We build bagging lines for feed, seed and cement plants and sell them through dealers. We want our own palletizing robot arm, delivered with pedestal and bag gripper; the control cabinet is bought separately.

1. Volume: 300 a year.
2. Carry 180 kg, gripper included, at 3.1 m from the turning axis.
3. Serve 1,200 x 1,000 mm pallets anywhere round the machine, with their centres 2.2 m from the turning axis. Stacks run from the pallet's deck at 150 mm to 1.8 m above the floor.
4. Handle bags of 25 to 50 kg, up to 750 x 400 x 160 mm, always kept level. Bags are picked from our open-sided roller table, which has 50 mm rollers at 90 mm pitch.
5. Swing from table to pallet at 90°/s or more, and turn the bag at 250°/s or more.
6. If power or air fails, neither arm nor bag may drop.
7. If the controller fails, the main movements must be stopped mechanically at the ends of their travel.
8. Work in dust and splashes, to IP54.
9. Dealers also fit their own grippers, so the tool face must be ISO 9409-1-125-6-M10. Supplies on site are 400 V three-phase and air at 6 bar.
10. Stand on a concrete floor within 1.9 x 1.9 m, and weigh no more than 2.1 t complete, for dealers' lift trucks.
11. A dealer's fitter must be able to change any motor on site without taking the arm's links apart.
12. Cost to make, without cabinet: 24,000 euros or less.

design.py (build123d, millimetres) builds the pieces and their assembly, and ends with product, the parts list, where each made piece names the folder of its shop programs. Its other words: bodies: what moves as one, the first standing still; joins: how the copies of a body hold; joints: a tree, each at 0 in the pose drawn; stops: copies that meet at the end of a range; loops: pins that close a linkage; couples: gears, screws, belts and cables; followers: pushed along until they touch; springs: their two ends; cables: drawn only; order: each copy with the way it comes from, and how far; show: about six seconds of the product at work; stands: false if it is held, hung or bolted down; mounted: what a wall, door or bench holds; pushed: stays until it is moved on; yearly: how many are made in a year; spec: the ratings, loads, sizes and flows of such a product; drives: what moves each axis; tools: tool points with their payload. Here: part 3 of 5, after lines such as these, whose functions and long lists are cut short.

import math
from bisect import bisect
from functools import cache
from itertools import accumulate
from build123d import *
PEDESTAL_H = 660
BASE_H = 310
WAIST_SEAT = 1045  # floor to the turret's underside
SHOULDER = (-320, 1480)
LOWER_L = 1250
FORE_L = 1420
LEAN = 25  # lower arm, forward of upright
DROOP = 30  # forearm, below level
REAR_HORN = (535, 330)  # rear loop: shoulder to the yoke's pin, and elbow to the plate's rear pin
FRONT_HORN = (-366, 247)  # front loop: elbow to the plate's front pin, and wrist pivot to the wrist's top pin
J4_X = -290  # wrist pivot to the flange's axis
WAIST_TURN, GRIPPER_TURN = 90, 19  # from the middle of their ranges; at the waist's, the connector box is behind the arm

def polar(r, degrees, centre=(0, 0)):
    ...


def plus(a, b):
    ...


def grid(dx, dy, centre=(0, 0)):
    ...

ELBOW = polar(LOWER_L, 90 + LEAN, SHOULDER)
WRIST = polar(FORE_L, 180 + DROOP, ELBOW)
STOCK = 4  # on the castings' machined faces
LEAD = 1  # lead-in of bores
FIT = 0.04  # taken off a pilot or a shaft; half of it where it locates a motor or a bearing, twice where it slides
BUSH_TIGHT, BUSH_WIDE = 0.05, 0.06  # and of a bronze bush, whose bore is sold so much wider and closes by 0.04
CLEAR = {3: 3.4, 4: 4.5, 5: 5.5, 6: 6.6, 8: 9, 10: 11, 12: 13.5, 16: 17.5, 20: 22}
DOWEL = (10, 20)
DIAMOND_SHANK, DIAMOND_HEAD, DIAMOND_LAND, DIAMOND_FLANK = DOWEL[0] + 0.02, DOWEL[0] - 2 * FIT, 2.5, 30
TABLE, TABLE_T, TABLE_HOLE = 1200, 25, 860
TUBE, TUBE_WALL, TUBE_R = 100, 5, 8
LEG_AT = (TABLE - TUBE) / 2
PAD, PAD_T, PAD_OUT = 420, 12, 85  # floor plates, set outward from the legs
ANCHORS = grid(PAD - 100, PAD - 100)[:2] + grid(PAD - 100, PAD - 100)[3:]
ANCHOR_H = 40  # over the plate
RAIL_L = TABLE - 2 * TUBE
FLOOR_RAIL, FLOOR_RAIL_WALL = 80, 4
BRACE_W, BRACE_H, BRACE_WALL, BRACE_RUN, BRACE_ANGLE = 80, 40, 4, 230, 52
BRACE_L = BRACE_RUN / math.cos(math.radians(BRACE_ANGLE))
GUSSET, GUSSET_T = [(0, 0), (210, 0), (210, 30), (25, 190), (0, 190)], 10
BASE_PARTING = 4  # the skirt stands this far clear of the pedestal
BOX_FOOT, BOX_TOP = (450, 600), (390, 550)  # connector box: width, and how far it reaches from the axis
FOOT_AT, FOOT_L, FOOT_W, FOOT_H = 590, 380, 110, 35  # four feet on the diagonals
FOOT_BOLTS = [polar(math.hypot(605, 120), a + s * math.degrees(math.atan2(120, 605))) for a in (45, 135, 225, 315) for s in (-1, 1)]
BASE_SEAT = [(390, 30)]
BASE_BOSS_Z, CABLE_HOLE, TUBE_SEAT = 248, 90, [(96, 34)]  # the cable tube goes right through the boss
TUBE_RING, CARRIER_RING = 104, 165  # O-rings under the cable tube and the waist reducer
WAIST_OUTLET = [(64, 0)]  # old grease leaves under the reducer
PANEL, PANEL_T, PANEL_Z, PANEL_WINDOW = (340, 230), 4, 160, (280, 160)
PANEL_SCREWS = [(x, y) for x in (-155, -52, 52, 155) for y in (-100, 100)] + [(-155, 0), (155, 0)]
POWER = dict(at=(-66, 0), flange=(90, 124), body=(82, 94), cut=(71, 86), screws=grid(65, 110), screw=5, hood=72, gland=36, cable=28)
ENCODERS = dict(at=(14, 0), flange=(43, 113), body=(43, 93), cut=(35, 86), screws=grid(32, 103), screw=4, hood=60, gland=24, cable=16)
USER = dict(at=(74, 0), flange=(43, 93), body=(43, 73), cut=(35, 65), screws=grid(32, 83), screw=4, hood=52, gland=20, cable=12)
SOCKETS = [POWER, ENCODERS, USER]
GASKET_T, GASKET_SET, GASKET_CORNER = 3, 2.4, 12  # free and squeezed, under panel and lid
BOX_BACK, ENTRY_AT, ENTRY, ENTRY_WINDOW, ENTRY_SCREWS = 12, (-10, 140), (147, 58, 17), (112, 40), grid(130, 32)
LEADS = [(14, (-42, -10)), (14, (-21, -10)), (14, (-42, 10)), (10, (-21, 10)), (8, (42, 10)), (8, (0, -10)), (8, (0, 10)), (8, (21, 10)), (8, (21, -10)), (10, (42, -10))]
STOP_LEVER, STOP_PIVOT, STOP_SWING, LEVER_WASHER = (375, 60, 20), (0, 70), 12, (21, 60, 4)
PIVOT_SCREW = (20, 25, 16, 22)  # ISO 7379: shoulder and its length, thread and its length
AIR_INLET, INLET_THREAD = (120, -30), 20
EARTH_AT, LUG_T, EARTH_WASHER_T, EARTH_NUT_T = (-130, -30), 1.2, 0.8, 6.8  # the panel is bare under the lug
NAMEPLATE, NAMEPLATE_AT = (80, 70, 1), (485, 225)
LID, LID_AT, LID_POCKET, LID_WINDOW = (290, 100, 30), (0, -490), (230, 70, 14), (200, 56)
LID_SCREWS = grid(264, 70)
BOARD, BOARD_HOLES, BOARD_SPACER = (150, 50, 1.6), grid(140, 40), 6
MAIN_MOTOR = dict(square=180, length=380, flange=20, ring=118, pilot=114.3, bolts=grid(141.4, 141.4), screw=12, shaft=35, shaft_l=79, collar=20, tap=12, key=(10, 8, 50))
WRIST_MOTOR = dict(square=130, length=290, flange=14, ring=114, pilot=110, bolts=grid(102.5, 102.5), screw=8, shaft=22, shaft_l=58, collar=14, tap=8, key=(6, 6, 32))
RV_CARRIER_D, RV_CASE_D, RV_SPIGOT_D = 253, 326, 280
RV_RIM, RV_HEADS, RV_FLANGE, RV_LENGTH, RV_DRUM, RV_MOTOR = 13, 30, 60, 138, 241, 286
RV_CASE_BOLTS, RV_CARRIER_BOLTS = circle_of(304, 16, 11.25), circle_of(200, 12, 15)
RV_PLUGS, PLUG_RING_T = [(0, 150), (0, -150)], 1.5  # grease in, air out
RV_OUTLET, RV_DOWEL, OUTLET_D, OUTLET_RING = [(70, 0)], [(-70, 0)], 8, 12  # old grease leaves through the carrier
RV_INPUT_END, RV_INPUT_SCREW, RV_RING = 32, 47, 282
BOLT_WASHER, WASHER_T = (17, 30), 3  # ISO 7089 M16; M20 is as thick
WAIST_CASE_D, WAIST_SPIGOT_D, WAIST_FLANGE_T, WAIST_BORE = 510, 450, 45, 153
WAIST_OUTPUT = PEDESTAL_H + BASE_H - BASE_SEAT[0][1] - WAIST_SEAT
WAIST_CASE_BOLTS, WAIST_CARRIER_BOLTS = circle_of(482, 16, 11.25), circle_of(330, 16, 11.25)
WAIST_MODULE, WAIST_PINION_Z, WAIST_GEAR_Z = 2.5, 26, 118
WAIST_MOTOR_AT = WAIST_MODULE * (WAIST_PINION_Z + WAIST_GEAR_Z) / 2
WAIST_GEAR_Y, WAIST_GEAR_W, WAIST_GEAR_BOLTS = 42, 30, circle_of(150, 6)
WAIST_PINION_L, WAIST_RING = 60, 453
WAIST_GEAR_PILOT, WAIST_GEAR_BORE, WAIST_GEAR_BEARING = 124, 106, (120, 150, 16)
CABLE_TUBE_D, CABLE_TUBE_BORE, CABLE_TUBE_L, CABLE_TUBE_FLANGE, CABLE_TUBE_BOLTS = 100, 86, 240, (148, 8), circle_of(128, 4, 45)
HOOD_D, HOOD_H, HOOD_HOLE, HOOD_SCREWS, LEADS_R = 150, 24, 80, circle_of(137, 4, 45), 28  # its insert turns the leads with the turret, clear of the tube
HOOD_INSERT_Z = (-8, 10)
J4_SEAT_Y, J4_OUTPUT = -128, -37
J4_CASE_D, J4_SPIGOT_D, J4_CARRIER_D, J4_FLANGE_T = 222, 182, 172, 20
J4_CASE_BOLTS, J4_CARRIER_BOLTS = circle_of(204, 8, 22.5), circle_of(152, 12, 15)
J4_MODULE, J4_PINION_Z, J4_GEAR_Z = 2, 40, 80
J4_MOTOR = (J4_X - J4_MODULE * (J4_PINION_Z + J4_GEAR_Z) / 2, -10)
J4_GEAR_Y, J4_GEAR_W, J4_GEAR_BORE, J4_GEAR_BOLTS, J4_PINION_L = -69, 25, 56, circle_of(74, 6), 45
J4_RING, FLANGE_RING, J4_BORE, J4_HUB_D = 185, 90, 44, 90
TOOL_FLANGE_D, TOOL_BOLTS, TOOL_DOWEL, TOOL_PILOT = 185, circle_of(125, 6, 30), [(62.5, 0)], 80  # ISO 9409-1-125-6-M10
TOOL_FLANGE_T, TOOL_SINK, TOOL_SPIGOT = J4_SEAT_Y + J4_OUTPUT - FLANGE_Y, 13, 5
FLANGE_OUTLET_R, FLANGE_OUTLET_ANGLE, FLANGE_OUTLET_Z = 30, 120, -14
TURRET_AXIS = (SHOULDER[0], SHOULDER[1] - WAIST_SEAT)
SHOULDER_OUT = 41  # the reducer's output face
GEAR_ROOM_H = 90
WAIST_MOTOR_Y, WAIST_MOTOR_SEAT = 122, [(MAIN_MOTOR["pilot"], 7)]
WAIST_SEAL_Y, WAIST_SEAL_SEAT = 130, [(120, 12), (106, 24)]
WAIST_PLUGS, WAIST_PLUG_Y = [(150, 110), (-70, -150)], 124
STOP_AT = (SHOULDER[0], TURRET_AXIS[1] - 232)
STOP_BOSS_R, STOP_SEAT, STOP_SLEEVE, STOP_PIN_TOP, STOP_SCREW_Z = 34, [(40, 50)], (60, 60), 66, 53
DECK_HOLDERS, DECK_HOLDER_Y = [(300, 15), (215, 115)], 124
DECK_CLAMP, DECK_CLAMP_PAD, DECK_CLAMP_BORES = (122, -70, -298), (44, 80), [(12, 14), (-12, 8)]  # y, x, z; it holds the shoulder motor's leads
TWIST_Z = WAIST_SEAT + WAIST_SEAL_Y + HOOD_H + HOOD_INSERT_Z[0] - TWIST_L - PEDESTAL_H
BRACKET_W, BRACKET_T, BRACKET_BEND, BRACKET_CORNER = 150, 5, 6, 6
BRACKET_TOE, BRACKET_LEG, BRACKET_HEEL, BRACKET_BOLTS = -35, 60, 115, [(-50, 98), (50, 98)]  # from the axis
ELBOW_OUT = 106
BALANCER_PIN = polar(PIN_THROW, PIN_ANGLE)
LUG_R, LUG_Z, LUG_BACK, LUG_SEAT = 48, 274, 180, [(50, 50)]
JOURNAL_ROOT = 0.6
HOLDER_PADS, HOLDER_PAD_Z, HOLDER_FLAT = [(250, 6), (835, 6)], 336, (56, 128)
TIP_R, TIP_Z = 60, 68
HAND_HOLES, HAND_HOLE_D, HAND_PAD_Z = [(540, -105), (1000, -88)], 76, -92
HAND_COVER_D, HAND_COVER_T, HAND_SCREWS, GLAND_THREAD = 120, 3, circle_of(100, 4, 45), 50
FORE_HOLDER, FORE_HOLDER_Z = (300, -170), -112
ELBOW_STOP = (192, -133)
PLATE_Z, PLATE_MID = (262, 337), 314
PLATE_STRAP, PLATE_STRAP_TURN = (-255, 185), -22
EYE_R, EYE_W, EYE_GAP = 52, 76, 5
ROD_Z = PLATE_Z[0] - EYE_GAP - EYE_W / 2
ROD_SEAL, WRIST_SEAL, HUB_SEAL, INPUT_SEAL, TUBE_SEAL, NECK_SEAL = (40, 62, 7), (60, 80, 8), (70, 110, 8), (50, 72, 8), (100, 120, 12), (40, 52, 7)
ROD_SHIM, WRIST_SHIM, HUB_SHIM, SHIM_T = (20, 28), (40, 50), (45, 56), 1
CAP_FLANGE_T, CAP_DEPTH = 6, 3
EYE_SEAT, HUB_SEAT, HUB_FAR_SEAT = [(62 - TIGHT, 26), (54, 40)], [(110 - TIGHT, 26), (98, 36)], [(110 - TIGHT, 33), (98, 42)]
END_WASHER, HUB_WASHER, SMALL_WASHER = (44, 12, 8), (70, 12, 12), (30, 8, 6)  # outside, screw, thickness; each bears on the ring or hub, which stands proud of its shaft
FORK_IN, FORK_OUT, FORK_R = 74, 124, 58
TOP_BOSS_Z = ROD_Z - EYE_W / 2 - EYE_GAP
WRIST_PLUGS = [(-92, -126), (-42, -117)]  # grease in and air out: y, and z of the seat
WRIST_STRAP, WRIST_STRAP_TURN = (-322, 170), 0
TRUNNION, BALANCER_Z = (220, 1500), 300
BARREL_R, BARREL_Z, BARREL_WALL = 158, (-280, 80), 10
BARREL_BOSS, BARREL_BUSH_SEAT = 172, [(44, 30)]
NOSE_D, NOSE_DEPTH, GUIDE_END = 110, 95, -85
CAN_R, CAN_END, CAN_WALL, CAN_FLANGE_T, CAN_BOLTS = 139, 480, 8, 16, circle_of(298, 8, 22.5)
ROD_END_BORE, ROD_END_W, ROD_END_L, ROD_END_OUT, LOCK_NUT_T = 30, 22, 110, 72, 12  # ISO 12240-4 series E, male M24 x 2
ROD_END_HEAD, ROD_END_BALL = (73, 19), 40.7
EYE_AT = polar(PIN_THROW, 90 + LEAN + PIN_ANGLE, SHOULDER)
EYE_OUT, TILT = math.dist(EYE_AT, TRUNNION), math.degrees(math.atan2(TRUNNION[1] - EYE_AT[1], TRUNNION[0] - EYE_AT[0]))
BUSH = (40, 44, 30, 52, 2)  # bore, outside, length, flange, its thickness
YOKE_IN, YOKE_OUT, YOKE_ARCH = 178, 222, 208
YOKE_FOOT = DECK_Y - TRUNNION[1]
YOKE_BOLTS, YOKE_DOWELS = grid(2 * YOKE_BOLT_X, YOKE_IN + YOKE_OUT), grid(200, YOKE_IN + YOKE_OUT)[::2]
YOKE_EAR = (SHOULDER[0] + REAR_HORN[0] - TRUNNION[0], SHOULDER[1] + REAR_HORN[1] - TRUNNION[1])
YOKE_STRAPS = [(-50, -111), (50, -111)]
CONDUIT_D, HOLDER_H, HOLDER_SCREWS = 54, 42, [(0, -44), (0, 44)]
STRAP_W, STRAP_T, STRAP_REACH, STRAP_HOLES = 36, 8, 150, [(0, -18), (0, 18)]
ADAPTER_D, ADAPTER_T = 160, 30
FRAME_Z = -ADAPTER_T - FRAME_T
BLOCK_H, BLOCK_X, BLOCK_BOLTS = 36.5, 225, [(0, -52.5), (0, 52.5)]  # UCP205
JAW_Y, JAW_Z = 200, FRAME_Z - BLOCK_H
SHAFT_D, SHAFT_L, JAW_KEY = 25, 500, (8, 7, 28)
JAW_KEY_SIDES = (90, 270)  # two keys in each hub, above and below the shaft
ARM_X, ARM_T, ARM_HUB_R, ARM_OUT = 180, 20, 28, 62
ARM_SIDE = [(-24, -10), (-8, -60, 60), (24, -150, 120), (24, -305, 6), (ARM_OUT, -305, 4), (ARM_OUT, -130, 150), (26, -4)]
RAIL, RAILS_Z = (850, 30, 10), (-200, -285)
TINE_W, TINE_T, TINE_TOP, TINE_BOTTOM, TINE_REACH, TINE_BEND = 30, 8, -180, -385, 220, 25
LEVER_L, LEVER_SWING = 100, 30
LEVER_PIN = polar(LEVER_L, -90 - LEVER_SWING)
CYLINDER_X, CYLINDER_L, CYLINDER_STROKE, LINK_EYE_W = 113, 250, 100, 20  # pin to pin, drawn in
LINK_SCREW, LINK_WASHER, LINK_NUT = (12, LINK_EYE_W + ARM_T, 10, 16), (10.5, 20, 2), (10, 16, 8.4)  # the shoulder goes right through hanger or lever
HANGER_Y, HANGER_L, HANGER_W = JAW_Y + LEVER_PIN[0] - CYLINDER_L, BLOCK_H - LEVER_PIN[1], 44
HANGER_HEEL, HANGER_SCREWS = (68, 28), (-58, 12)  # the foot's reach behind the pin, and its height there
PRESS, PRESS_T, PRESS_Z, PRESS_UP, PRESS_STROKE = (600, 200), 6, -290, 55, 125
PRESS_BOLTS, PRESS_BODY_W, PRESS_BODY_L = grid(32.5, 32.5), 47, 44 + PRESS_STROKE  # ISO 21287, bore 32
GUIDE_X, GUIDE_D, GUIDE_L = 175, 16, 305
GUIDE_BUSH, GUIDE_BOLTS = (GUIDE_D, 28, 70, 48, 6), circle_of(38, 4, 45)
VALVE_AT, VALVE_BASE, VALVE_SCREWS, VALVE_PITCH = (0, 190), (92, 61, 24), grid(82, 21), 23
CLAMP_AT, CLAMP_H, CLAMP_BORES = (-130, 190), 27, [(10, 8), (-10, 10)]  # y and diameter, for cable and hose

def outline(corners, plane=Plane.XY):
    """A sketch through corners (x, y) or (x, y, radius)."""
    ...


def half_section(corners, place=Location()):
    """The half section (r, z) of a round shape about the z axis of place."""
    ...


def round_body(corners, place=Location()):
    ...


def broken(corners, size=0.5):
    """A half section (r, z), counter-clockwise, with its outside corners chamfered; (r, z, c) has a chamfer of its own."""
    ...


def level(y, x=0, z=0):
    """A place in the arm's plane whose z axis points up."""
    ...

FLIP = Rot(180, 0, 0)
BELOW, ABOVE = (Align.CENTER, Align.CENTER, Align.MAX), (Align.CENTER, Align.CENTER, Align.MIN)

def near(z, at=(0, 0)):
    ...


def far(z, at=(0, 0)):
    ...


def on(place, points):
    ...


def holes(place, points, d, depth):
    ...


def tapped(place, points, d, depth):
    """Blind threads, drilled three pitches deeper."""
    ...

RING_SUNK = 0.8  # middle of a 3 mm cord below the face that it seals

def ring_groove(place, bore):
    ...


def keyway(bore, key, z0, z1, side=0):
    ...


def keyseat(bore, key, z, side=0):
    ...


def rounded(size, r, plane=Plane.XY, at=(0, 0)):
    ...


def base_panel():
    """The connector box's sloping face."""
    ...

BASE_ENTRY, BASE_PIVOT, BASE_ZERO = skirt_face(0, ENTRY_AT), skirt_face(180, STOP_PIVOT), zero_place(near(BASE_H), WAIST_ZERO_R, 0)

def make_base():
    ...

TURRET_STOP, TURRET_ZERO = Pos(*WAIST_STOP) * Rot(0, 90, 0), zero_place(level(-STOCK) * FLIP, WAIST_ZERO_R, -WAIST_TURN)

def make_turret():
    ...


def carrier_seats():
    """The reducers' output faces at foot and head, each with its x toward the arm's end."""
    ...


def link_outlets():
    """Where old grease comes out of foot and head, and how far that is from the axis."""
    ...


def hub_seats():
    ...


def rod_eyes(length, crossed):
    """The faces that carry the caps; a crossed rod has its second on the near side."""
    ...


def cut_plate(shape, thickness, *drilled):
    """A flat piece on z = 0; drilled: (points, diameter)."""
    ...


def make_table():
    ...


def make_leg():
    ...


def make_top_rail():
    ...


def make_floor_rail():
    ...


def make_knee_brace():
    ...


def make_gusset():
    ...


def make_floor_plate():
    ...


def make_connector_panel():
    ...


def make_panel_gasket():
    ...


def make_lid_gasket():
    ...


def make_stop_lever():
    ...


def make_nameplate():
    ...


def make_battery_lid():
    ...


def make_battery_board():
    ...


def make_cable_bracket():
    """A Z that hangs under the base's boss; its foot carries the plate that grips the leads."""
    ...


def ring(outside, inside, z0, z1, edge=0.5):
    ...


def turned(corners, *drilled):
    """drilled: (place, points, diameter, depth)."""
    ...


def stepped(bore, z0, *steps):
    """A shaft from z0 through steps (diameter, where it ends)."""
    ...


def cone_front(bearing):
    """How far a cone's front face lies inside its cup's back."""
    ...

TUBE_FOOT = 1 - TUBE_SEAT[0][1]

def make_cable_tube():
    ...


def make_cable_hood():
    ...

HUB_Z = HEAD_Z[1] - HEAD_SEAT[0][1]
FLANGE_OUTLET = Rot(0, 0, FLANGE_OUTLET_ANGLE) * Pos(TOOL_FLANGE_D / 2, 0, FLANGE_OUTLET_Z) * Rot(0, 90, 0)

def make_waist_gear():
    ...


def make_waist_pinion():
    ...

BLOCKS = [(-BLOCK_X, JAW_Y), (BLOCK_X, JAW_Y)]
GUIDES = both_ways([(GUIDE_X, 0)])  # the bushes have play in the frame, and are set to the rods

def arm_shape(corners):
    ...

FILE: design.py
def keyed_arm(corners):
    """Keyed to the jaw's shaft, with a set screw between the keys."""
    with BuildPart() as arm:
        add(cut_plate(arm_shape(corners), ARM_T, ([(0, 0)], SHAFT_D)))
        for side in JAW_KEY_SIDES:
            keyway(SHAFT_D, JAW_KEY, 0, ARM_T, side)
        holes(Pos(-ARM_HUB_R, 0, ARM_T / 2) * Rot(0, -90, 0), [(0, 0)], 8, ARM_HUB_R)
    return arm.part


def make_jaw_arm():
    with BuildPart() as arm:
        add(keyed_arm(ARM_SIDE))
        for y in RAILS_Z:
            tapped(Pos(ARM_OUT, y, ARM_T / 2) * Rot(0, 90, 0), [(0, 0)], 8, 18)
    return arm.part


def lever_side():
    ways = [-90 - LEVER_SWING + a for a in (-90, -45, 45, 90)]
    return [polar(22, ways[0]), (*polar(22.5, ways[1], LEVER_PIN), 14), (*polar(22.5, ways[2], LEVER_PIN), 14), polar(22, ways[3])]


def make_jaw_lever():
    with BuildPart() as lever:
        add(keyed_arm(lever_side()))
        holes(near(ARM_T), [LEVER_PIN], LINK_SCREW[0], ARM_T)
    return lever.part


def make_tine_rail():
    return cut_plate(outline(grid(*RAIL[:2])), RAIL[2], ([(-ARM_X, 0), (ARM_X, 0)], CLEAR[8]))

def make_tine():
    """Flat bar, bent once; its upright's inner face lies on x = 0 and it reaches toward -x."""
    with BuildPart() as tine:
        extrude(outline([(0, TINE_TOP), (0, TINE_BOTTOM + TINE_T, TINE_BEND), (-TINE_REACH, TINE_BOTTOM + TINE_T), (-TINE_REACH, TINE_BOTTOM), (TINE_T, TINE_BOTTOM, TINE_BEND + TINE_T), (TINE_T, TINE_TOP)]), TINE_W / 2, both=True)
    return tine.part


def make_hanger():
    """Carries a cylinder's rear eye at its origin; a heel braces it against the cylinder's pull."""
    half, (heel, high) = HANGER_W / 2, HANGER_HEEL
    with BuildPart() as hanger:
        add(cut_plate(outline([(-half, -18, 16), (half, -18, 16), (half, HANGER_L), (-heel, HANGER_L), (-heel, HANGER_L - high, 16)]), ARM_T, ([(0, 0)], LINK_SCREW[0])))
        tapped(level(HANGER_L, 0, ARM_T / 2), [(x, 0) for x in HANGER_SCREWS], 8, 18)
    return hanger.part


def make_press_plate():
    """The tool bolts are reached through it."""
    return cut_plate(rounded(PRESS, 40), PRESS_T, ([(0, 0), *GUIDES], CLEAR[8]), (TOOL_BOLTS, 20))


def make_guide_rod():
    with BuildPart() as rod:
        Cylinder(GUIDE_D / 2 - FIT, GUIDE_L, align=ABOVE)
        tapped(far(0), [(0, 0)], 8, 18)
    return rod.part


# ---------------------------------------------------------------- bought: screws, keys, seals and bearings
def hexagon(across, z0, z1, mode=Mode.ADD):
    with BuildSketch(Plane.XY.offset(z0)) as sketch:
        RegularPolygon(across / 2, 6, major_radius=False)
    extrude(sketch.sketch, z1 - z0, mode=mode)


def socket_screw(corners, key, depth):
    with BuildPart() as screw:
        revolve(half_section(corners), Axis.Z)
        top = max(c[1] for c in corners)
        hexagon(key, top - depth, top, Mode.SUBTRACT)
    return screw.part


@cache
def make_cap_screw(d, length):
    head, key = {3: (5.5, 2.5), 4: (7, 3), 5: (8.5, 4), 6: (10, 5), 8: (13, 6), 10: (16, 8), 12: (18, 10), 16: (24, 14), 20: (30, 17)}[d]
    return socket_screw([(0, -length), (d / 2, -length), (d / 2, 0), (head / 2, 0), (head / 2, 0.9 * d), (head / 2 - 0.1 * d, d), (0, d)], key, 0.55 * d)


def make_button_screw(d, length):
    return socket_screw([(0, -length), (d / 2, -length), (d / 2, 0), (0.875 * d, 0), (0.875 * d, 0.08 * d), (0.75 * d, 0.3 * d), (0.4 * d, 0.55 * d), (0, 0.55 * d)], 0.625 * d, 0.35 * d)


def make_set_screw(d, length):
    return socket_screw([(0, -length), (d / 2 - 1, -length), (d / 2, 1 - length), (d / 2, 0), (0, 0)], d / 2, 0.4 * length)


def make_shoulder_screw(d, length, screw, screw_l):
    r = d / 2 - FIT
    return socket_screw([(0, -length - screw_l), (screw / 2, -length - screw_l), (screw / 2, -length), (r, -length), (r, 0), (0.75 * d, 0), (0.75 * d, 0.7 * d), (0, 0.7 * d)], d / 2, 0.4 * d)


def make_taper_plug():
    return make_set_screw(14, 10)


def make_plain_washer(bore, outside, thickness=WASHER_T):
    return turned(ring(outside, bore, 0, thickness, 0))


def make_anchor():
    with BuildPart() as anchor:
        add(turned(stepped(0, -PAD_T, (20, 0), (37, WASHER_T), (20, ANCHOR_H))))
        hexagon(30, WASHER_T, WASHER_T + 18)
    return anchor.part


def make_grease_plug():
    return socket_screw([(0, -12), (7, -12), (7, 0), (9.5, 0), (9.5, 3), (0, 3)], 6, 7)


def make_plug_ring():
    return turned(ring(18, 14.2, 0, PLUG_RING_T, 0))


def make_shim(bore, outside):
    return turned(ring(outside - 0.2, bore + 0.2, 0, SHIM_T, 0))


def make_nut(d, across, height):
    with BuildPart() as nut:
        hexagon(across, 0, height)
        holes(near(height), [(0, 0)], d, height)
    return nut.part


def make_dowel(d, length):
    return turned(stepped(0, 0, (d, length)))


def make_diamond_pin():
    """The round half is pressed in. The head bears on two lands, at +y and -y; x points along the line to the other locator."""
    d, length, r, slope = DIAMOND_SHANK, DOWEL[1], DIAMOND_HEAD / 2, math.tan(math.radians(DIAMOND_FLANK))
    tip = math.sqrt(r ** 2 - (DIAMOND_LAND / 2) ** 2) + DIAMOND_LAND / 2 / slope
    with BuildPart() as pin:
        revolve(half_section(broken([(0, length / 2), (r, length / 2, 0), (r, length, LEAD), (0, length)])), Axis.Z)
        extrude(outline([(tip * slope, 0), (0, tip), (-tip * slope, 0), (0, -tip)]), length, mode=Mode.INTERSECT)
        revolve(half_section(broken([(0, 0), (d / 2, 0), (d / 2, length / 2, 0), (0, length / 2)])), Axis.Z)
    return pin.part


def make_board_spacer():
    return turned(ring(6, 3.2, 0, BOARD_SPACER, 0))


def make_key(key):
    with BuildPart() as bar:
        with BuildSketch():
            SlotOverall(key[2], key[0])
        extrude(amount=key[1])
    return bar.part


def make_o_ring(bore):
    with BuildPart() as cord:
        Torus(bore / 2 + 1.5, 1.5)
    return cord.part


def make_lip_seal(shaft, outside, width):
    r, rim = shaft / 2, outside / 2
    return round_body([(r + 1.5, 0), (rim, 0), (rim, width), (rim - 2, width), (rim - 2, 2), (r + 2.5, 2), (r + 2.5, 0.95 * width), (r + 1.5, 0.95 * width), (r, 0.72 * width), (r + 1.4, 2)])


def raceway(bearing, z):
    return 0.2 * bearing[0] + 0.3 * bearing[1] + z / 4


def make_cup(bearing):
    return round_body([(raceway(bearing, 0), 0), (bearing[1] / 2, 0), (bearing[1] / 2, bearing[4]), (raceway(bearing, bearing[4]), bearing[4])])


def make_cone(bearing):
    r, front, rib = bearing[0] / 2, cone_front(bearing), bearing[0] / 2 + 6
    return round_body([(r, front), (rib, front), (rib, front + 1), (raceway(bearing, front + 1) - 0.04, front + 1), (raceway(bearing, bearing[4]) - 0.04, bearing[4]), (rib + 2, bearing[2]), (r, bearing[2])])


def ball_race(side, gap):
    bore, outside, width = WAIST_GEAR_BEARING
    middle = (bore + outside) / 4 + gap
    return round_body([(side / 2, 0), (middle, 0), (middle, width / 2 - 4), (middle + 3, width / 2), (middle, width / 2 + 4), (middle, width), (side / 2, width)])


def make_gear_bearing_inner():
    return ball_race(WAIST_GEAR_BEARING[0], 0)


def make_gear_bearing_outer():
    return ball_race(WAIST_GEAR_BEARING[1] - FIT / 2, 0.05)


def flanged_bush(bore, outside, length, flange, thickness):
    return [(bore / 2, thickness - length), (outside / 2, thickness - length), (outside / 2, 0), (flange / 2, 0), (flange / 2, thickness), (bore / 2, thickness)]


def make_barrel_bush():
    return turned(flanged_bush(BUSH[0] + BUSH_WIDE, BUSH[1] + BUSH_TIGHT, *BUSH[2:]))


def make_guide_bush():
    return turned(flanged_bush(*GUIDE_BUSH), (near(GUIDE_BUSH[4]), GUIDE_BOLTS, CLEAR[4], GUIDE_BUSH[4]))


def make_buffer():
    return turned(ring(STOP_SLEEVE[0], STOP_SEAT[0][0], 0, STOP_SLEEVE[1], 2))


def make_rod_end():
    """Its bore lies along z, its shank along x."""
    with BuildPart() as end:
        Cylinder(ROD_END_HEAD[0] / 2, ROD_END_HEAD[1])
        add(round_body([(0, 28), (9, 28), (12, 42), (12, ROD_END_L), (0, ROD_END_L)], Rot(0, 90, 0)))
        Sphere(ROD_END_BALL / 2 + 0.05, mode=Mode.SUBTRACT)
    return end.part


def make_rod_end_ball():
    with BuildPart() as ball:
        revolve(half_section(ring(ROD_END_HEAD[0], ROD_END_BORE, -ROD_END_W / 2, ROD_END_W / 2, JOURNAL_ROOT)), Axis.Z)
        Sphere(ROD_END_BALL / 2, mode=Mode.INTERSECT)
    return ball.part


# ---------------------------------------------------------------- bought: servo motors; the shaft points down from the flange at z = 0
def motor_levels(motor):
    """Where the rotor begins and ends, and where the stator and the brake end."""
    return motor["flange"] + 12, 0.66 * motor["length"] - 20, 0.66 * motor["length"], 0.85 * motor["length"]


def motor_sockets(motor):
    """Mouths of the power and the encoder socket."""
    return (motor["square"] / 2 + 26, 0, 0.76 * motor["length"]), (0.36 * motor["square"] + 26, 0, 0.93 * motor["length"])


def motor_block(motor, z0, z1):
    with BuildSketch(Plane.XY.offset(z0)) as sketch:
        RegularPolygon(motor["square"] / 2 - 2, 8, major_radius=False, rotation=22.5)
    extrude(sketch.sketch, z1 - z0)


def motor_socket(mouth, d):
    with Locations(Pos(*mouth) * Rot(0, 90, 0)):
        Cylinder(d / 2, 30, align=BELOW)


def make_motor_stator(motor):
    front, back, end, _ = motor_levels(motor)
    journal, core = motor["shaft"] / 2 + 3.55, 0.3 * motor["square"] + 0.8
    with BuildPart() as stator:
        add(cut_plate(rounded([motor["square"]] * 2, 10), motor["flange"], (motor["bolts"], CLEAR[motor["screw"]])))
        motor_block(motor, motor["flange"], end)
        Cylinder((motor["pilot"] - FIT / 2) / 2, 4, align=BELOW)
        ring_groove(near(0), motor["ring"])
        add(round_body([(0, -4), (journal, -4), (journal, front - 0.1), (core, front - 0.1), (core, back + 0.1), (journal, back + 0.1), (journal, end), (0, end)]), mode=Mode.SUBTRACT)
    return stator.part


def motor_key_z(motor):
    return -(motor["shaft_l"] + motor["collar"]) / 2


def make_motor_rotor(motor):
    front, back, _, brake = motor_levels(motor)
    with BuildPart() as rotor:
        add(turned(stepped(0, -motor["shaft_l"], (motor["shaft"], -motor["collar"]), (motor["shaft"] + 7, front), (0.6 * motor["square"], back), (motor["shaft"] + 7, brake - 20), (12, brake + 15))))
        keyseat(motor["shaft"], motor["key"], motor_key_z(motor))
        holes(far(-motor["shaft_l"]), [(0, 0)], motor["tap"], 2.4 * motor["tap"])
    return rotor.part


def make_motor_brake(motor):
    _, _, start, end = motor_levels(motor)
    with BuildPart() as brake:
        motor_block(motor, start, end)
        chamfer(brake.edges().group_by(Axis.Z)[0] + brake.edges().group_by(Axis.Z)[-1], 2)
        motor_socket(motor_sockets(motor)[0], 34)
        holes(near(end), [(0, 0)], motor["shaft"] + 8, end - start)
    return brake.part


def make_motor_encoder(motor):
    start, r = motor_levels(motor)[3], 0.36 * motor["square"]
    with BuildPart() as encoder:
        add(round_body([(6.2, start), (r, start), (r, motor["length"], 8), (0, motor["length"]), (0, start + 16), (6.2, start + 16)]))
        motor_socket(motor_sockets(motor)[1], 22)
    return encoder.part


# ---------------------------------------------------------------- bought: cycloidal reducers
def carrier_rib(r, z0, z1, gap=0.0):
    return [(r + gap, z0 - gap), (r + 6 + gap, z0 - gap), (r + 6 + gap, z1 + gap), (r + gap, z1 + gap)]


def reducer_case(corners, bolts, screw, face, thickness, o_ring, way):
    """face: height of the flange's side that is sealed; way: 1 if the flange lies above it."""
    side = near(face) if way > 0 else far(face)
    with BuildPart() as case:
        revolve(half_section(corners), Axis.Z)
        holes(side * Pos(0, 0, thickness), bolts, CLEAR[screw], thickness)
        ring_groove(side, o_ring)
    return case.part


def make_arm_reducer_case():
    r, spigot = RV_CARRIER_D / 2, (RV_SPIGOT_D - FIT) / 2
    bore = [(r + 0.1, -RV_LENGTH), *carrier_rib(r, -110, -30, 0.1), (r + 0.1, -10)]
    return reducer_case([*bore, (spigot, -10), (spigot, -RV_HEADS), (RV_CASE_D / 2, -RV_HEADS), (RV_CASE_D / 2, -RV_FLANGE), (spigot, -RV_FLANGE), (spigot, -RV_FLANGE - 24), (spigot - 5, -RV_FLANGE - 24), (spigot - 5, -RV_LENGTH)], RV_CASE_BOLTS, 12, -RV_FLANGE, RV_FLANGE - RV_HEADS, RV_RING, 1)


def make_arm_reducer_carrier():
    r = (RV_CARRIER_D - FIT) / 2
    with BuildPart() as carrier:
        revolve(half_section([(16.5, -RV_LENGTH), (r, -RV_LENGTH), *carrier_rib(r, -110, -30), (r, 0), (0, 0), (0, 4 - RV_INPUT_END), (16.5, 4 - RV_INPUT_END)]), Axis.Z)
        holes(near(0), RV_CARRIER_BOLTS, 16, 30)
        holes(near(0), RV_DOWEL, DOWEL[0], DOWEL[1] / 2)
        holes(near(0), RV_OUTLET, OUTLET_D, RV_LENGTH)
        ring_groove(far(0, RV_OUTLET[0]), OUTLET_RING)
    return carrier.part


def make_arm_reducer_input():
    """The input gear; its hub takes the motor's shaft and runs in the seal."""
    start, end, bore = MAIN_MOTOR["collar"] - RV_MOTOR, MAIN_MOTOR["shaft_l"] + 1 - RV_MOTOR, MAIN_MOTOR["shaft"] / 2
    with BuildPart() as pinion:
        add(round_body([(bore, start), (INPUT_SEAL[0] / 2, start), (INPUT_SEAL[0] / 2, end + 12), (16, end + 22), (16, -RV_INPUT_END), (9.5, -RV_INPUT_END), (9.5, -RV_INPUT_SCREW), (6.5, -RV_INPUT_SCREW), (6.5, end), (bore, end)]))
        keyway(2 * bore, MAIN_MOTOR["key"], start, end)
    return pinion.part


def make_waist_reducer_case():
    r, spigot = BASE_SEAT[0][0] / 2, (WAIST_SPIGOT_D - FIT) / 2
    bore = [(r + 0.1, -70), *carrier_rib(r, -55, 5, 0.1), (r + 0.1, 20)]
    return reducer_case([*bore, (spigot, 20), (spigot, 0), (WAIST_CASE_D / 2, 0), (WAIST_CASE_D / 2, -WAIST_FLANGE_T), (spigot, -WAIST_FLANGE_T), (spigot, -70)], WAIST_CASE_BOLTS, 12, 0, WAIST_FLANGE_T, WAIST_RING, -1)


def make_waist_reducer_carrier():
    r, bore = (BASE_SEAT[0][0] - FIT) / 2, WAIST_BORE / 2
    return turned([(bore, WAIST_OUTPUT), (r, WAIST_OUTPUT), *carrier_rib(r, -55, 5), (r, 18), (bore, 18)], (far(WAIST_OUTPUT), WAIST_CARRIER_BOLTS, 16, 30))


def make_waist_reducer_input():
    return turned(stepped(WAIST_GEAR_BORE, -15, (WAIST_BORE - 0.2, 18.2), (172, WAIST_GEAR_Y), (WAIST_GEAR_PILOT - FIT, WAIST_GEAR_Y + 4)), (near(WAIST_GEAR_Y), WAIST_GEAR_BOLTS, 8, 18))


J4_GEAR_SEAT = J4_GEAR_Y - J4_SEAT_Y


def make_wrist_reducer_case():
    spigot = (J4_SPIGOT_D - FIT) / 2
    bore = [(70.1, -J4_FLANGE_T), *carrier_rib(70, -10, 18, 0.1), (70.1, 42), (J4_HUB_D / 2 + 0.05, 42), (J4_HUB_D / 2 + 0.05, 50)]
    return reducer_case([*bore, (80, 50), (80, 24), (spigot, 24), (spigot, 0), (J4_CASE_D / 2, 0), (J4_CASE_D / 2, -J4_FLANGE_T)], J4_CASE_BOLTS, 8, 0, J4_FLANGE_T, J4_RING, -1)


def make_wrist_reducer_carrier():
    bore = FLANGE_OUTLET_R + 3
    corners = [(bore, J4_OUTPUT + 6), (TOOL_PILOT / 2, J4_OUTPUT + 6), (TOOL_PILOT / 2, J4_OUTPUT), (J4_CARRIER_D / 2, J4_OUTPUT), (J4_CARRIER_D / 2, -J4_FLANGE_T - 0.5), (70, -J4_FLANGE_T - 0.5), *carrier_rib(70, -10, 18), (70, 36), (bore, 36)]
    with BuildPart() as carrier:
        add(turned(corners, (far(J4_OUTPUT), J4_CARRIER_BOLTS, 8, 16.5)))
        ring_groove(near(J4_OUTPUT), FLANGE_RING)
    return carrier.part


def make_wrist_reducer_input():
    return turned(stepped(J4_BORE, 36.1, (J4_HUB_D + 12, 41.9), (J4_HUB_D, J4_GEAR_SEAT), (J4_GEAR_BORE - FIT, J4_GEAR_SEAT + 6)), (near(J4_GEAR_SEAT), J4_GEAR_BOLTS, 6, 14))


# ---------------------------------------------------------------- bought: connectors and conduit fittings
SOCKET_H, SOCKET_BACK = 29, -24


def plug_gland(size):
    return 0, -size["body"][1] / 2 - 28, SOCKET_H + size["hood"] / 2 + 3


def make_harness_socket(size):
    wide, long = size["body"]
    with BuildPart() as socket:
        add(cut_plate(rounded(size["flange"], 4), 4, (size["screws"], CLEAR[size["screw"]])))
        extrude(rounded(size["body"], 4), SOCKET_H)
        extrude(rounded(plus(size["cut"], (-2, -6)), 2), SOCKET_BACK)
        with Locations(*((s * (wide / 2 + 2), 0, SOCKET_H - 5) for s in (-1, 1))):  # locking lever
            Box(5, long - 40, 10)
    return socket.part


def make_harness_plug(size):
    with BuildPart() as plug:
        extrude(rounded(size["body"], 4, Plane.XY.offset(SOCKET_H)), size["hood"])
        fillet(plug.edges().group_by(Axis.Z)[-1], 3.5)
        with Locations(Pos(*plug_gland(size)) * Rot(90, 0, 0)):
            Cylinder(size["gland"] / 2, 30, align=BELOW)
    return plug.part


def make_entry_plate():
    return cut_plate(rounded(ENTRY, 6), ENTRY[2], (ENTRY_SCREWS, CLEAR[5]), *(([at], d) for d, at in LEADS))


def lead_at(k, twist=0):
    """Where a lead lies in the waist's tube. The leads keep the order round the axis that they have in the plate below, so none crosses another."""
    bearings = [math.atan2(-y, x) % math.tau for _, (x, y) in LEADS]
    return polar(LEADS_R, 360 * (sorted(bearings).index(bearings[k]) + 0.5) / len(LEADS) + WAIST_TURN - twist)


def make_hood_insert():
    low, high = HOOD_INSERT_Z
    return turned(stepped(0, low, (HOOD_HOLE + 0.4, 0), (HOOD_HOLE + 12, high)), *((near(high), [lead_at(k)], d, high - low) for k, (d, _) in enumerate(LEADS)))


def make_air_inlet():
    with BuildPart() as inlet:
        add(turned(stepped(0, -18, (INLET_THREAD, 0), (18, 26))))
        hexagon(24, 0, 7)
        holes(near(26), [(0, 0)], 10, 44)
    return inlet.part


LUG_MOUTH = (27, 0, 3.5)


def make_earth_lug():
    with BuildPart() as lug:
        with BuildSketch():
            Circle(7.5)
            Rectangle(15, 6, align=(Align.MIN, Align.CENTER))
            Circle(4.2, mode=Mode.SUBTRACT)
        extrude(amount=LUG_T)
        with Locations(Pos(*LUG_MOUTH) * Rot(0, 90, 0)):
            Cylinder(3.4, 14, align=BELOW)
    return lug.part


def make_earth_washer():
    return turned(ring(15, 8.4, 0, EARTH_WASHER_T, 0))


def make_tube_grommet():
    inside, tube = CABLE_TUBE_BORE / 2 - 5, CABLE_TUBE_BORE / 2 + 0.2
    return round_body([(inside, -12), (tube, -12), (tube, 0), (CABLE_TUBE_D / 2 + 1, 0), (CABLE_TUBE_D / 2 + 1, 6, 3), (inside, 6, 5)])


def make_twin_clamp(bores):
    with BuildPart() as clamp:
        add(cut_plate(rounded((30, max(2 * abs(y) + d for y, d in bores) + 6), 2), CLAMP_H, ([(0, 0)], CLEAR[6])))
        for y, d in bores:
            holes(Pos(15, y, CLAMP_H / 2) * Rot(0, 90, 0), [(0, 0)], d, 30)
    return clamp.part


def make_conduit_holder(length=34):
    with BuildPart() as holder:
        add(cut_plate(rounded((36, 110), 6), 10, (HOLDER_SCREWS, CLEAR[6])))
        with BuildSketch(Plane.YZ):
            with Locations((0, HOLDER_H)):
                Circle(36)
            with Locations((0, 18)):
                Rectangle(56, 20)
            with Locations((0, HOLDER_H)):
                Circle(CONDUIT_D / 2 + 0.5, mode=Mode.SUBTRACT)
        extrude(amount=length / 2, both=True)
    return holder.part


GLAND_H, TEE_L, TEE_H = 34, 90, HOLDER_H + 56


def make_conduit_tee():
    with BuildPart() as tee:
        add(make_conduit_holder(TEE_L))
        add(turned(stepped(0, HOLDER_H + 28, (42, TEE_H))))
        holes(near(TEE_H), [(0, 0)], 34, TEE_H - HOLDER_H)
    return tee.part


def make_conduit_gland():
    with BuildPart() as gland:
        add(turned(stepped(0, -14, (GLAND_THREAD, 0), (62, GLAND_H))))
        hexagon(64, 0, 8)
        holes(near(GLAND_H), [(0, 0)], 42, GLAND_H + 14)
        holes(near(GLAND_H), [(0, 0)], CONDUIT_D + 0.5, GLAND_H - 10)
    return gland.part


# ---------------------------------------------------------------- bought: the gripper's bearings, cylinders and valves
def make_pillow_block():
    """UCP205: its foot lies on z = 0 and its bore along x."""
    with BuildPart() as block:
        add(cut_plate(rounded((38, 140), 11), 15, (BLOCK_BOLTS, 13)))
        with BuildSketch(Plane.YZ):
            with Locations((0, BLOCK_H)):
                Circle(34.5)
            Polygon((-38, 8), (38, 8), (34.5, BLOCK_H), (-34.5, BLOCK_H), align=None)
        extrude(amount=13.5, both=True)
        add(round_body([(0, -14), (17, -14), (17, -6.1), (21.1, -6.1), (21.1, 6.1), (17, 6.1), (17, 14), (0, 14)], Pos(0, 0, BLOCK_H) * Rot(0, 90, 0)), mode=Mode.SUBTRACT)
    return block.part


INSERT_SCREW = Pos((SHAFT_D - FIT) / 2 + 5, 0, 17.5) * Rot(0, 90, 0)


def make_pillow_insert():
    return turned(stepped(SHAFT_D, -14, (33.8, -6), (42, 6), (33.8, 22)), (INSERT_SCREW, [(0, 0)], 6, 8))


CYLINDER_W, CYLINDER_REAR, CYLINDER_BODY, CYLINDER_CAP, PORT_IN = 95.5, 32, 54 + CYLINDER_STROKE, 16, 8.2  # ISO 21287
CYLINDER_BORE, CYLINDER_ROD = 80, 20
CYLINDER_PORTS = [(CYLINDER_REAR + x, CYLINDER_W / 2, 0) for x in (PORT_IN, CYLINDER_BODY - PORT_IN)]
PRESS_PORTS = [(0, PRESS_BODY_W / 2, FRAME_Z - z) for z in (PORT_IN, PRESS_BODY_L - PORT_IN)]
# A reed switch reports each end of each stroke
REED = (24, 6, 6)
CYLINDER_REEDS = [(CYLINDER_REAR + x, CYLINDER_W / 2 + 2, 25) for x in (30, CYLINDER_BODY - 30)]
PRESS_REEDS = [(x, PRESS_BODY_W / 2 + 2, -z) for x, z in ((-13, 24), (13, PRESS_BODY_L - 24))]


def link_eye(x, way):
    """An eye across z at x, on a neck toward way."""
    with Locations((x, 0, 0)):
        Cylinder(13, LINK_EYE_W - 0.4)
        with Locations((17 * way, 0, 0)):
            Box(34, 20, LINK_EYE_W - 0.4)
        Cylinder(6.02, LINK_EYE_W, mode=Mode.SUBTRACT)


def make_jaw_cylinder():
    """It lies along x from its rear eye."""
    front, along, bore, rod = CYLINDER_REAR + CYLINDER_BODY, Rot(0, 90, 0), CYLINDER_BORE / 2, CYLINDER_ROD / 2 + 0.05
    with BuildPart() as cylinder:
        extrude(rounded([CYLINDER_W - 2] * 2, 9, Plane.YZ.offset(CYLINDER_REAR)), CYLINDER_BODY)
        for x in (CYLINDER_REAR, front - CYLINDER_CAP):
            extrude(rounded([CYLINDER_W] * 2, 8, Plane.YZ.offset(x)), CYLINDER_CAP)
        link_eye(0, 1)
        with Locations(*CYLINDER_REEDS):
            Box(*REED, align=(Align.CENTER, Align.MAX, Align.CENTER))
        add(round_body([(0, CYLINDER_REAR + CYLINDER_CAP), (bore, CYLINDER_REAR + CYLINDER_CAP), (bore, front - CYLINDER_CAP), (rod, front - CYLINDER_CAP), (rod, front), (0, front)], along), mode=Mode.SUBTRACT)
    return cylinder.part


def make_jaw_piston():
    start = CYLINDER_REAR + CYLINDER_CAP + 0.1
    with BuildPart() as piston:
        add(round_body(stepped(0, start, (CYLINDER_BORE - 0.1, start + CYLINDER_BODY - 2 * CYLINDER_CAP - CYLINDER_STROKE - 0.2), (CYLINDER_ROD, CYLINDER_L - 50), (17, CYLINDER_L - 20)), Rot(0, 90, 0)))
        link_eye(CYLINDER_L, -1)
    return piston.part


def make_press_cylinder():
    """It hangs from z = 0."""
    with BuildPart() as cylinder:
        extrude(rounded([PRESS_BODY_W] * 2, 5), -PRESS_BODY_L)
        with Locations(*PRESS_REEDS):
            Box(*REED[::-1], align=(Align.CENTER, Align.MAX, Align.CENTER))
        holes(near(0), PRESS_BOLTS, 6, 12)
        add(round_body([(0, -PRESS_BODY_L), (6.05, -PRESS_BODY_L), (6.05, -PRESS_STROKE - 30.1), (16, -PRESS_STROKE - 30.1), (16, -14.9), (0, -14.9)]), mode=Mode.SUBTRACT)
    return cylinder.part


def make_press_rod():
    end = PRESS_Z + PRESS_T - FRAME_Z
    return turned(stepped(0, end, (12, -PRESS_UP - 30), (31.9, -PRESS_UP - 15)), (far(end), [(0, 0)], 8, 14))


VALVE_OUTLETS = [(VALVE_PITCH * (k - 2.5) / 2, -VALVE_BASE[1] / 2, VALVE_BASE[2] / 2) for k in range(6)]
VALVE_INPUTS = [(x, 58, VALVE_BASE[2] + 38) for x, *_ in VALVE_OUTLETS]
VALVE_PLUG, VALVE_SUPPLY = (-52, 62, 40), (-VALVE_BASE[0] / 2, 0, VALVE_BASE[2] / 2)


def make_valve_terminal():
    """Three valves on one base with the dump valve's knob; coils, pressure switch and inputs under one cover."""
    with BuildPart() as valves:
        add(cut_plate(rounded(VALVE_BASE, 2), VALVE_BASE[2], (VALVE_SCREWS, CLEAR[4])))
        with Locations(*((VALVE_PITCH * k, 0, VALVE_BASE[2]) for k in (-1, 0, 1))):
            Box(22, 67, 35, align=ABOVE)
        extrude(rounded((68, 50), 3, Plane.XY.offset(VALVE_BASE[2]), (0, 58)), 32)
        with Locations(*(Pos(*at) * Rot(0, 90, 0) for at in (VALVE_PLUG, (VALVE_BASE[0] / 2, 0, VALVE_BASE[2] / 2)))):
            Cylinder(8, 20, align=ABOVE)
        with Locations(*VALVE_INPUTS):
            Cylinder(4, 8, align=BELOW)
    return valves.part


# ---------------------------------------------------------------- where the links and their seats lie
def turn(degrees):
    return Rot(0, 0, degrees)


def each(places, *shifts):
    """Every place, with every shift: a location, or a point in its plane."""
    return [place * (shift if isinstance(shift, Location) else Pos(*shift)) for place in places for shift in shifts]


def up(z):
    return Pos(0, 0, z)


def placed(piece, places):
    return [place * piece for place in places]


SIDE = Plane.XZ.location
QUARTERS = [turn(90 * k) for k in range(4)]
BASE = up(PEDESTAL_H)
FRONT = BASE * base_panel() * up(GASKET_SET + PANEL_T)
SOCKET_SEATS = [FRONT * Pos(*size["at"]) for size in SOCKETS]
ENTRY_PLACE, TWIST_PLACE, PIVOT = BASE * BASE_ENTRY, BASE * up(TWIST_Z), BASE * BASE_PIVOT
LID_PLACE = BASE * near(BASE_H + GASKET_SET, LID_AT)
BOARD_PLACE = LID_PLACE * far(LID_POCKET[2] - BOARD_SPACER)
BOX_SIDE = BASE * Pos(-BOX_FOOT[0] / 2, -NAMEPLATE_AT[0], BASE_PARTING) * turn(-90) * Rot(90 - math.degrees(math.atan2((BOX_FOOT[0] - BOX_TOP[0]) / 2, BASE_H - BASE_PARTING)), 0, 0)
WAIST = up(WAIST_SEAT)
WAIST_WHEEL = WAIST * turn(90)
TURRET = SIDE * Pos(0, WAIST_SEAT)
LOWER = SIDE * Pos(*SHOULDER) * turn(90 + LEAN)
FORE = SIDE * Pos(*ELBOW) * turn(180 + DROOP)
PLATE = SIDE * Pos(*ELBOW)
HAND = SIDE * Pos(*WRIST)
REAR_ROD = SIDE * Pos(*plus(SHOULDER, REAR_HORN), ROD_Z) * turn(90 + LEAN)
FRONT_ROD = SIDE * Pos(*plus(ELBOW, FRONT_HORN), ROD_Z) * turn(180 + DROOP)
YOKE = SIDE * Pos(*TRUNNION, BALANCER_Z)
BARREL = YOKE * turn(TILT) * Rot(0, 90, 0) * turn(90)
LUG = LOWER * near(LUG_Z, BALANCER_PIN)
EYE = SIDE * Pos(*EYE_AT, BALANCER_Z) * turn(TILT)
HUB = LOWER * near(HUB_Z, (LOWER_L, 0))
NECK = HAND * level(J4_SEAT_Y, J4_X)
GRIPPER = NECK * up(J4_OUTPUT - TOOL_FLANGE_T) * turn(GRIPPER_TURN)
CARRIER = GRIPPER * up(TOOL_FLANGE_T)

CASES = [TURRET * near(SHOULDER_OUT, TURRET_AXIS), FORE * near(ELBOW_OUT)]  # shoulder, elbow
CARRIERS = each([LOWER], *carrier_seats())
MOTORS = [WAIST * Pos(0, WAIST_MOTOR_AT, WAIST_MOTOR_Y), *each(CASES, far(-RV_MOTOR))]  # waist, shoulder, elbow
ROTORS = [MOTORS[0] * turn(90 + 180 / WAIST_PINION_Z), *MOTORS[1:]]
WAIST_PINION_PLACE = ROTORS[0] * up(-MAIN_MOTOR["collar"] - WAIST_PINION_L)
HAND_MOTOR = HAND * level(J4_MOTOR[1], J4_MOTOR[0]) * turn(180)
HAND_ROTOR = HAND_MOTOR * turn(180 / J4_PINION_Z)
WRIST_PINION_PLACE = HAND_ROTOR * up(-WRIST_MOTOR["collar"] - J4_PINION_L)
STOPS = [TURRET * near(SHOULDER_OUT - RV_RIM, STOP_AT), FORE * near(ELBOW_OUT - RV_RIM, ELBOW_STOP), TURRET * TURRET_STOP]  # shoulder, elbow, waist
HOOD, SPRING_ROD = WAIST * up(WAIST_SEAL_Y), BARREL * up(ROD_END_OUT - EYE_OUT)

# The rods' four pivots: on the yoke, the plate's rear and front horn, and the wrist
PIN_SEATS = [YOKE * far(PLATE_Z[0] - BALANCER_Z, YOKE_EAR), PLATE * far(PLATE_Z[0], REAR_HORN), PLATE * far(PLATE_Z[0], FRONT_HORN), HAND * near(TOP_BOSS_Z, FRONT_HORN)]
EYES = each([REAR_ROD], *rod_eyes(LOWER_L, False)) + each([FRONT_ROD], *rod_eyes(FORE_L, True))

ROD_PAIR = (far(EYE_SEAT[0][1] - EYE_W), near(-EYE_SEAT[0][1]))
HUB_PAIR = [PLATE * face * up(-seat[0][1]) for face, seat in hub_seats()[::-1]]
HUB_FACE = PLATE * up(PLATE_Z[1])
TIPS = each([FORE], near(TIP_Z, (FORE_L, 0)), far(-TIP_Z, (FORE_L, 0)))
FORK_SIDES, YOKE_SIDES = each([HAND], near(FORK_OUT), far(-FORK_OUT)), each([YOKE], near(YOKE_OUT), far(-YOKE_OUT))
BUSHES = each([BARREL], far(BARREL_Z[0] + NOSE_DEPTH), near(GUIDE_END + STOCK)) + each([YOKE], near(BARREL_BOSS), far(-BARREL_BOSS))
HAND_PADS = [FORE * far(HAND_PAD_Z, at) for at in HAND_HOLES]
STRAPS = [*(YOKE * near(YOKE_OUT, at) * turn(180) for at in YOKE_STRAPS), PLATE * near(PLATE_Z[1], PLATE_STRAP) * turn(PLATE_STRAP_TURN), HAND * far(-FORK_OUT, WRIST_STRAP) * turn(WRIST_STRAP_TURN)]
STRAP_HOLDERS = each(STRAPS, Pos(0, STRAP_REACH, STRAP_T))
ARM_HOLDERS = [*(LOWER * near(HOLDER_PAD_Z, at) for at in HOLDER_PADS), *on(TURRET * level(DECK_HOLDER_Y), DECK_HOLDERS)]
TEE, LEAD_CLAMP = FORE * far(FORE_HOLDER_Z, FORE_HOLDER) * turn(90), TURRET * level(*DECK_CLAMP)
PLUGS = [*on(TURRET * level(WAIST_PLUG_Y), WAIST_PLUGS), *each(each(CASES, far(1 - RV_DRUM)), *RV_PLUGS), *(HAND * far(z, (J4_X, y)) for y, z in WRIST_PLUGS)]
OUTLETS = [BASE * far(BASE_BOSS_Z, WAIST_OUTLET[0]), *(LOWER * outlet * up(-4) for outlet, _ in link_outlets()), CARRIER * FLANGE_OUTLET]
DOWELS = [GRIPPER * Pos(*TOOL_DOWEL[0]), YOKE * level(YOKE_FOOT) * Pos(*YOKE_DOWELS[0])]
DIAMOND_PINS = [*each(CARRIERS, *RV_DOWEL), YOKE * level(YOKE_FOOT) * Pos(*YOKE_DOWELS[1]) * turn(math.degrees(math.atan2(*YOKE_DOWELS[0][::-1])))]  # shoulder, elbow, yoke
EARTH_LUGS = each([FRONT * Pos(*EARTH_AT) * turn(90)], far(-PANEL_T), up(EARTH_NUT_T) * turn(180))  # inside, outside

HALVES = [GRIPPER, GRIPPER * turn(180)]
JAWS = each(HALVES, Pos(0, JAW_Y, JAW_Z) * Plane.YZ.location)
CYLINDERS = each(JAWS, Pos(LEVER_PIN[0] - CYLINDER_L, LEVER_PIN[1], CYLINDER_X))
LINK_HEADS = each(CYLINDERS, far(-LINK_EYE_W / 2), far(-LINK_EYE_W / 2, (CYLINDER_L, 0)))
BLOCK_FEET = each(HALVES, *(far(FRAME_Z, at) for at in BLOCKS))
INSERTS = each(JAWS, far(-BLOCK_X), near(BLOCK_X))
RAILS = each(JAWS, *(Pos(ARM_OUT, y) * Rot(0, 90, 0) for y in RAILS_Z))
GUIDE_SEATS = each(HALVES, Pos(GUIDE_X, 0, -ADAPTER_T))
VALVES, CLAMP = each([GRIPPER * up(-ADAPTER_T)], VALVE_AT, CLAMP_AT)

FLOOR_PLATES = each(QUARTERS, turn(-90) * Pos(LEG_AT + PAD_OUT, LEG_AT + PAD_OUT))
BRACE_FOOT = PEDESTAL_H - TABLE_T - TUBE - BRACE_L * math.sin(math.radians(BRACE_ANGLE))
BRACES = each(QUARTERS, *(Pos(s * RAIL_L / 2, -LEG_AT, BRACE_FOOT) * turn(90 + 90 * s) * Rot(0, -BRACE_ANGLE, 0) for s in (1, -1)))
GUSSETS = each(QUARTERS, *(Pos(s * LEG_AT + GUSSET_T / 2, -TABLE / 2, PAD_T) * turn(-90) * Rot(90, 0, 0) for s in (1, -1)))


def bolts(d, length, places, points=((0, 0),)):
    return placed(make_cap_screw(d, length), each(places, *points))


if __name__ == "__main__":
    assembly = Compound(children=[
        *placed(make_floor_plate(), FLOOR_PLATES),  # Floor plate
        *placed(make_anchor(), each(each(FLOOR_PLATES, up(PAD_T)), *ANCHORS)),  # Floor anchor
        *placed(make_leg(), each(QUARTERS, Pos(LEG_AT, -LEG_AT, PAD_T) * Rot(0, -90, 0))),  # Leg
        *placed(make_floor_rail(), each(QUARTERS, Pos(0, -LEG_AT, PAD_T + FLOOR_RAIL / 2))),  # Floor rail
        *placed(make_top_rail(), each(QUARTERS, Pos(0, -LEG_AT, PEDESTAL_H - TABLE_T - TUBE / 2))),  # Top rail
        *placed(make_knee_brace(), BRACES),  # Knee brace
        *placed(make_gusset(), GUSSETS),  # Gusset
        up(PEDESTAL_H - TABLE_T) * make_table(),  # Table-1

        BASE * make_base(),  # Base-1
        *bolts(20, 55, [BASE * up(FOOT_H)], FOOT_BOLTS),  # Foot bolt
        BASE * base_panel() * make_panel_gasket(),  # Panel gasket-1
        FRONT * up(-PANEL_T) * make_connector_panel(),  # Connector panel-1
        *bolts(6, 16, [FRONT], PANEL_SCREWS),  # Panel screw
        SOCKET_SEATS[0] * make_harness_socket(POWER),  # Power socket-1
        SOCKET_SEATS[0] * make_harness_plug(POWER),  # Power plug-1
        *bolts(5, 10, [SOCKET_SEATS[0] * up(4)], POWER["screws"]),  # Power socket screw
        SOCKET_SEATS[1] * make_harness_socket(ENCODERS),  # Harness socket-1
        SOCKET_SEATS[1] * make_harness_plug(ENCODERS),  # Harness plug-1
        SOCKET_SEATS[2] * make_harness_socket(USER),  # User socket-1
        SOCKET_SEATS[2] * make_harness_plug(USER),  # User plug-1
        *bolts(4, 8, on(SOCKET_SEATS[1] * up(4), ENCODERS["screws"]) + on(SOCKET_SEATS[2] * up(4), USER["screws"])),  # Socket screw
        *placed(make_entry_plate(), [ENTRY_PLACE, TWIST_PLACE * FLIP]),  # Entry plate
        *bolts(5, 25, [ENTRY_PLACE * up(ENTRY[2]), TWIST_PLACE], ENTRY_SCREWS),  # Entry screw
        BASE * make_cable_bracket(),  # Cable bracket-1
        *bolts(8, 20, [BASE * far(BASE_BOSS_Z - BRACKET_T, at) for at in BRACKET_BOLTS]),  # Bracket bolt
        FRONT * Pos(*AIR_INLET) * make_air_inlet(),  # Air inlet-1
        FRONT * far(-PANEL_T, AIR_INLET) * make_nut(INLET_THREAD, 24, 5),  # Inlet nut-1
        *placed(make_earth_lug(), EARTH_LUGS),  # Earth lug
        *placed(make_earth_washer(), each(EARTH_LUGS, up(LUG_T))),  # Earth washer
        *bolts(8, 25, [EARTH_LUGS[0] * up(LUG_T + EARTH_WASHER_T)]),  # Earth stud
        *placed(make_nut(8, 13, EARTH_NUT_T), each(EARTH_LUGS[1:], up(-EARTH_NUT_T), up(LUG_T + EARTH_WASHER_T))),  # Earth nut
        BOX_SIDE * Pos(0, NAMEPLATE_AT[1]) * make_nameplate(),  # Nameplate-1
        LID_PLACE * up(-GASKET_SET) * make_lid_gasket(),  # Lid gasket-1
        LID_PLACE * make_battery_lid(),  # Battery lid-1
        *bolts(6, 45, [LID_PLACE * up(LID[2])], LID_SCREWS),  # Lid screw
        BOARD_PLACE * make_battery_board(),  # Battery board-1
        *placed(make_board_spacer(), on(BOARD_PLACE * up(-BOARD_SPACER), BOARD_HOLES)),  # Board spacer
        *bolts(3, 16, [BOARD_PLACE * up(BOARD[2])], BOARD_HOLES),  # Board screw
        WAIST * up(WAIST_OUTPUT) * make_cable_tube(),  # Cable tube-1
        *bolts(6, 20, [WAIST * up(WAIST_OUTPUT + CABLE_TUBE_FLANGE[1])], CABLE_TUBE_BOLTS),  # Tube screw
        *placed(make_tube_grommet(), each([WAIST * up(WAIST_OUTPUT)], near(CABLE_TUBE_L), far(TUBE_FOOT))),  # Tube grommet
        WAIST * up(WAIST_OUTPUT - RING_SUNK) * make_o_ring(TUBE_RING),  # Tube O-ring-1
        WAIST * up(WAIST_OUTPUT - RING_SUNK) * make_o_ring(CARRIER_RING),  # Carrier O-ring-1
        PIVOT * make_plain_washer(*LEVER_WASHER),  # Lever washer-1
        PIVOT * up(LEVER_WASHER[2]) * turn(-STOP_SWING) * make_stop_lever(),  # Stop lever-1
        PIVOT * up(PIVOT_SCREW[1]) * make_shoulder_screw(*PIVOT_SCREW),  # Lever screw-1

        WAIST * make_waist_reducer_carrier(),  # Waist reducer carrier-1
        WAIST * make_waist_reducer_case(),  # Waist reducer case-1
        WAIST_WHEEL * make_waist_reducer_input(),  # Waist reducer input-1
        WAIST * up(-RING_SUNK) * make_o_ring(WAIST_RING),  # Waist O-ring-1
        *bolts(16, 55, [BASE * far(BASE_BOSS_Z + 2)], WAIST_CARRIER_BOLTS),  # Waist carrier bolt
        *bolts(12, 65, [WAIST * far(-WAIST_FLANGE_T)], WAIST_CASE_BOLTS),  # Waist case bolt
        WAIST_WHEEL * up(WAIST_GEAR_Y) * make_waist_gear(),  # Waist gear-1
        *bolts(8, 45, [WAIST_WHEEL * up(WAIST_GEAR_Y + WAIST_GEAR_W)], WAIST_GEAR_BOLTS),  # Waist gear screw
        WAIST * up(GEAR_ROOM_H) * make_gear_bearing_inner(),  # Gear bearing inner-1
        WAIST * up(GEAR_ROOM_H) * make_gear_bearing_outer(),  # Gear bearing outer-1
        WAIST * far(WAIST_SEAL_Y) * make_lip_seal(*TUBE_SEAL),  # Tube seal-1
        HOOD * make_cable_hood(),  # Cable hood-1
        HOOD * up(HOOD_H) * make_hood_insert(),  # Hood grommet-1
        *bolts(5, 16, [HOOD * up(CAP_FLANGE_T)], HOOD_SCREWS),  # Hood screw
        WAIST_PINION_PLACE * make_waist_pinion(),  # Waist pinion-1
        *bolts(12, 30, [WAIST_PINION_PLACE * far(-END_WASHER[2])]),  # Pinion screw
        TURRET * make_turret(),  # Turret-1
        *placed(make_plug_ring(), PLUGS),  # Plug ring
        *placed(make_grease_plug(), each(PLUGS, up(PLUG_RING_T))),  # Grease plug
        *placed(make_taper_plug(), [*OUTLETS, BARREL * up(CAN_END)]),  # Taper plug

        *placed(make_motor_stator(MAIN_MOTOR), MOTORS),  # Main motor stator
        *placed(make_motor_rotor(MAIN_MOTOR), ROTORS),  # Main motor rotor
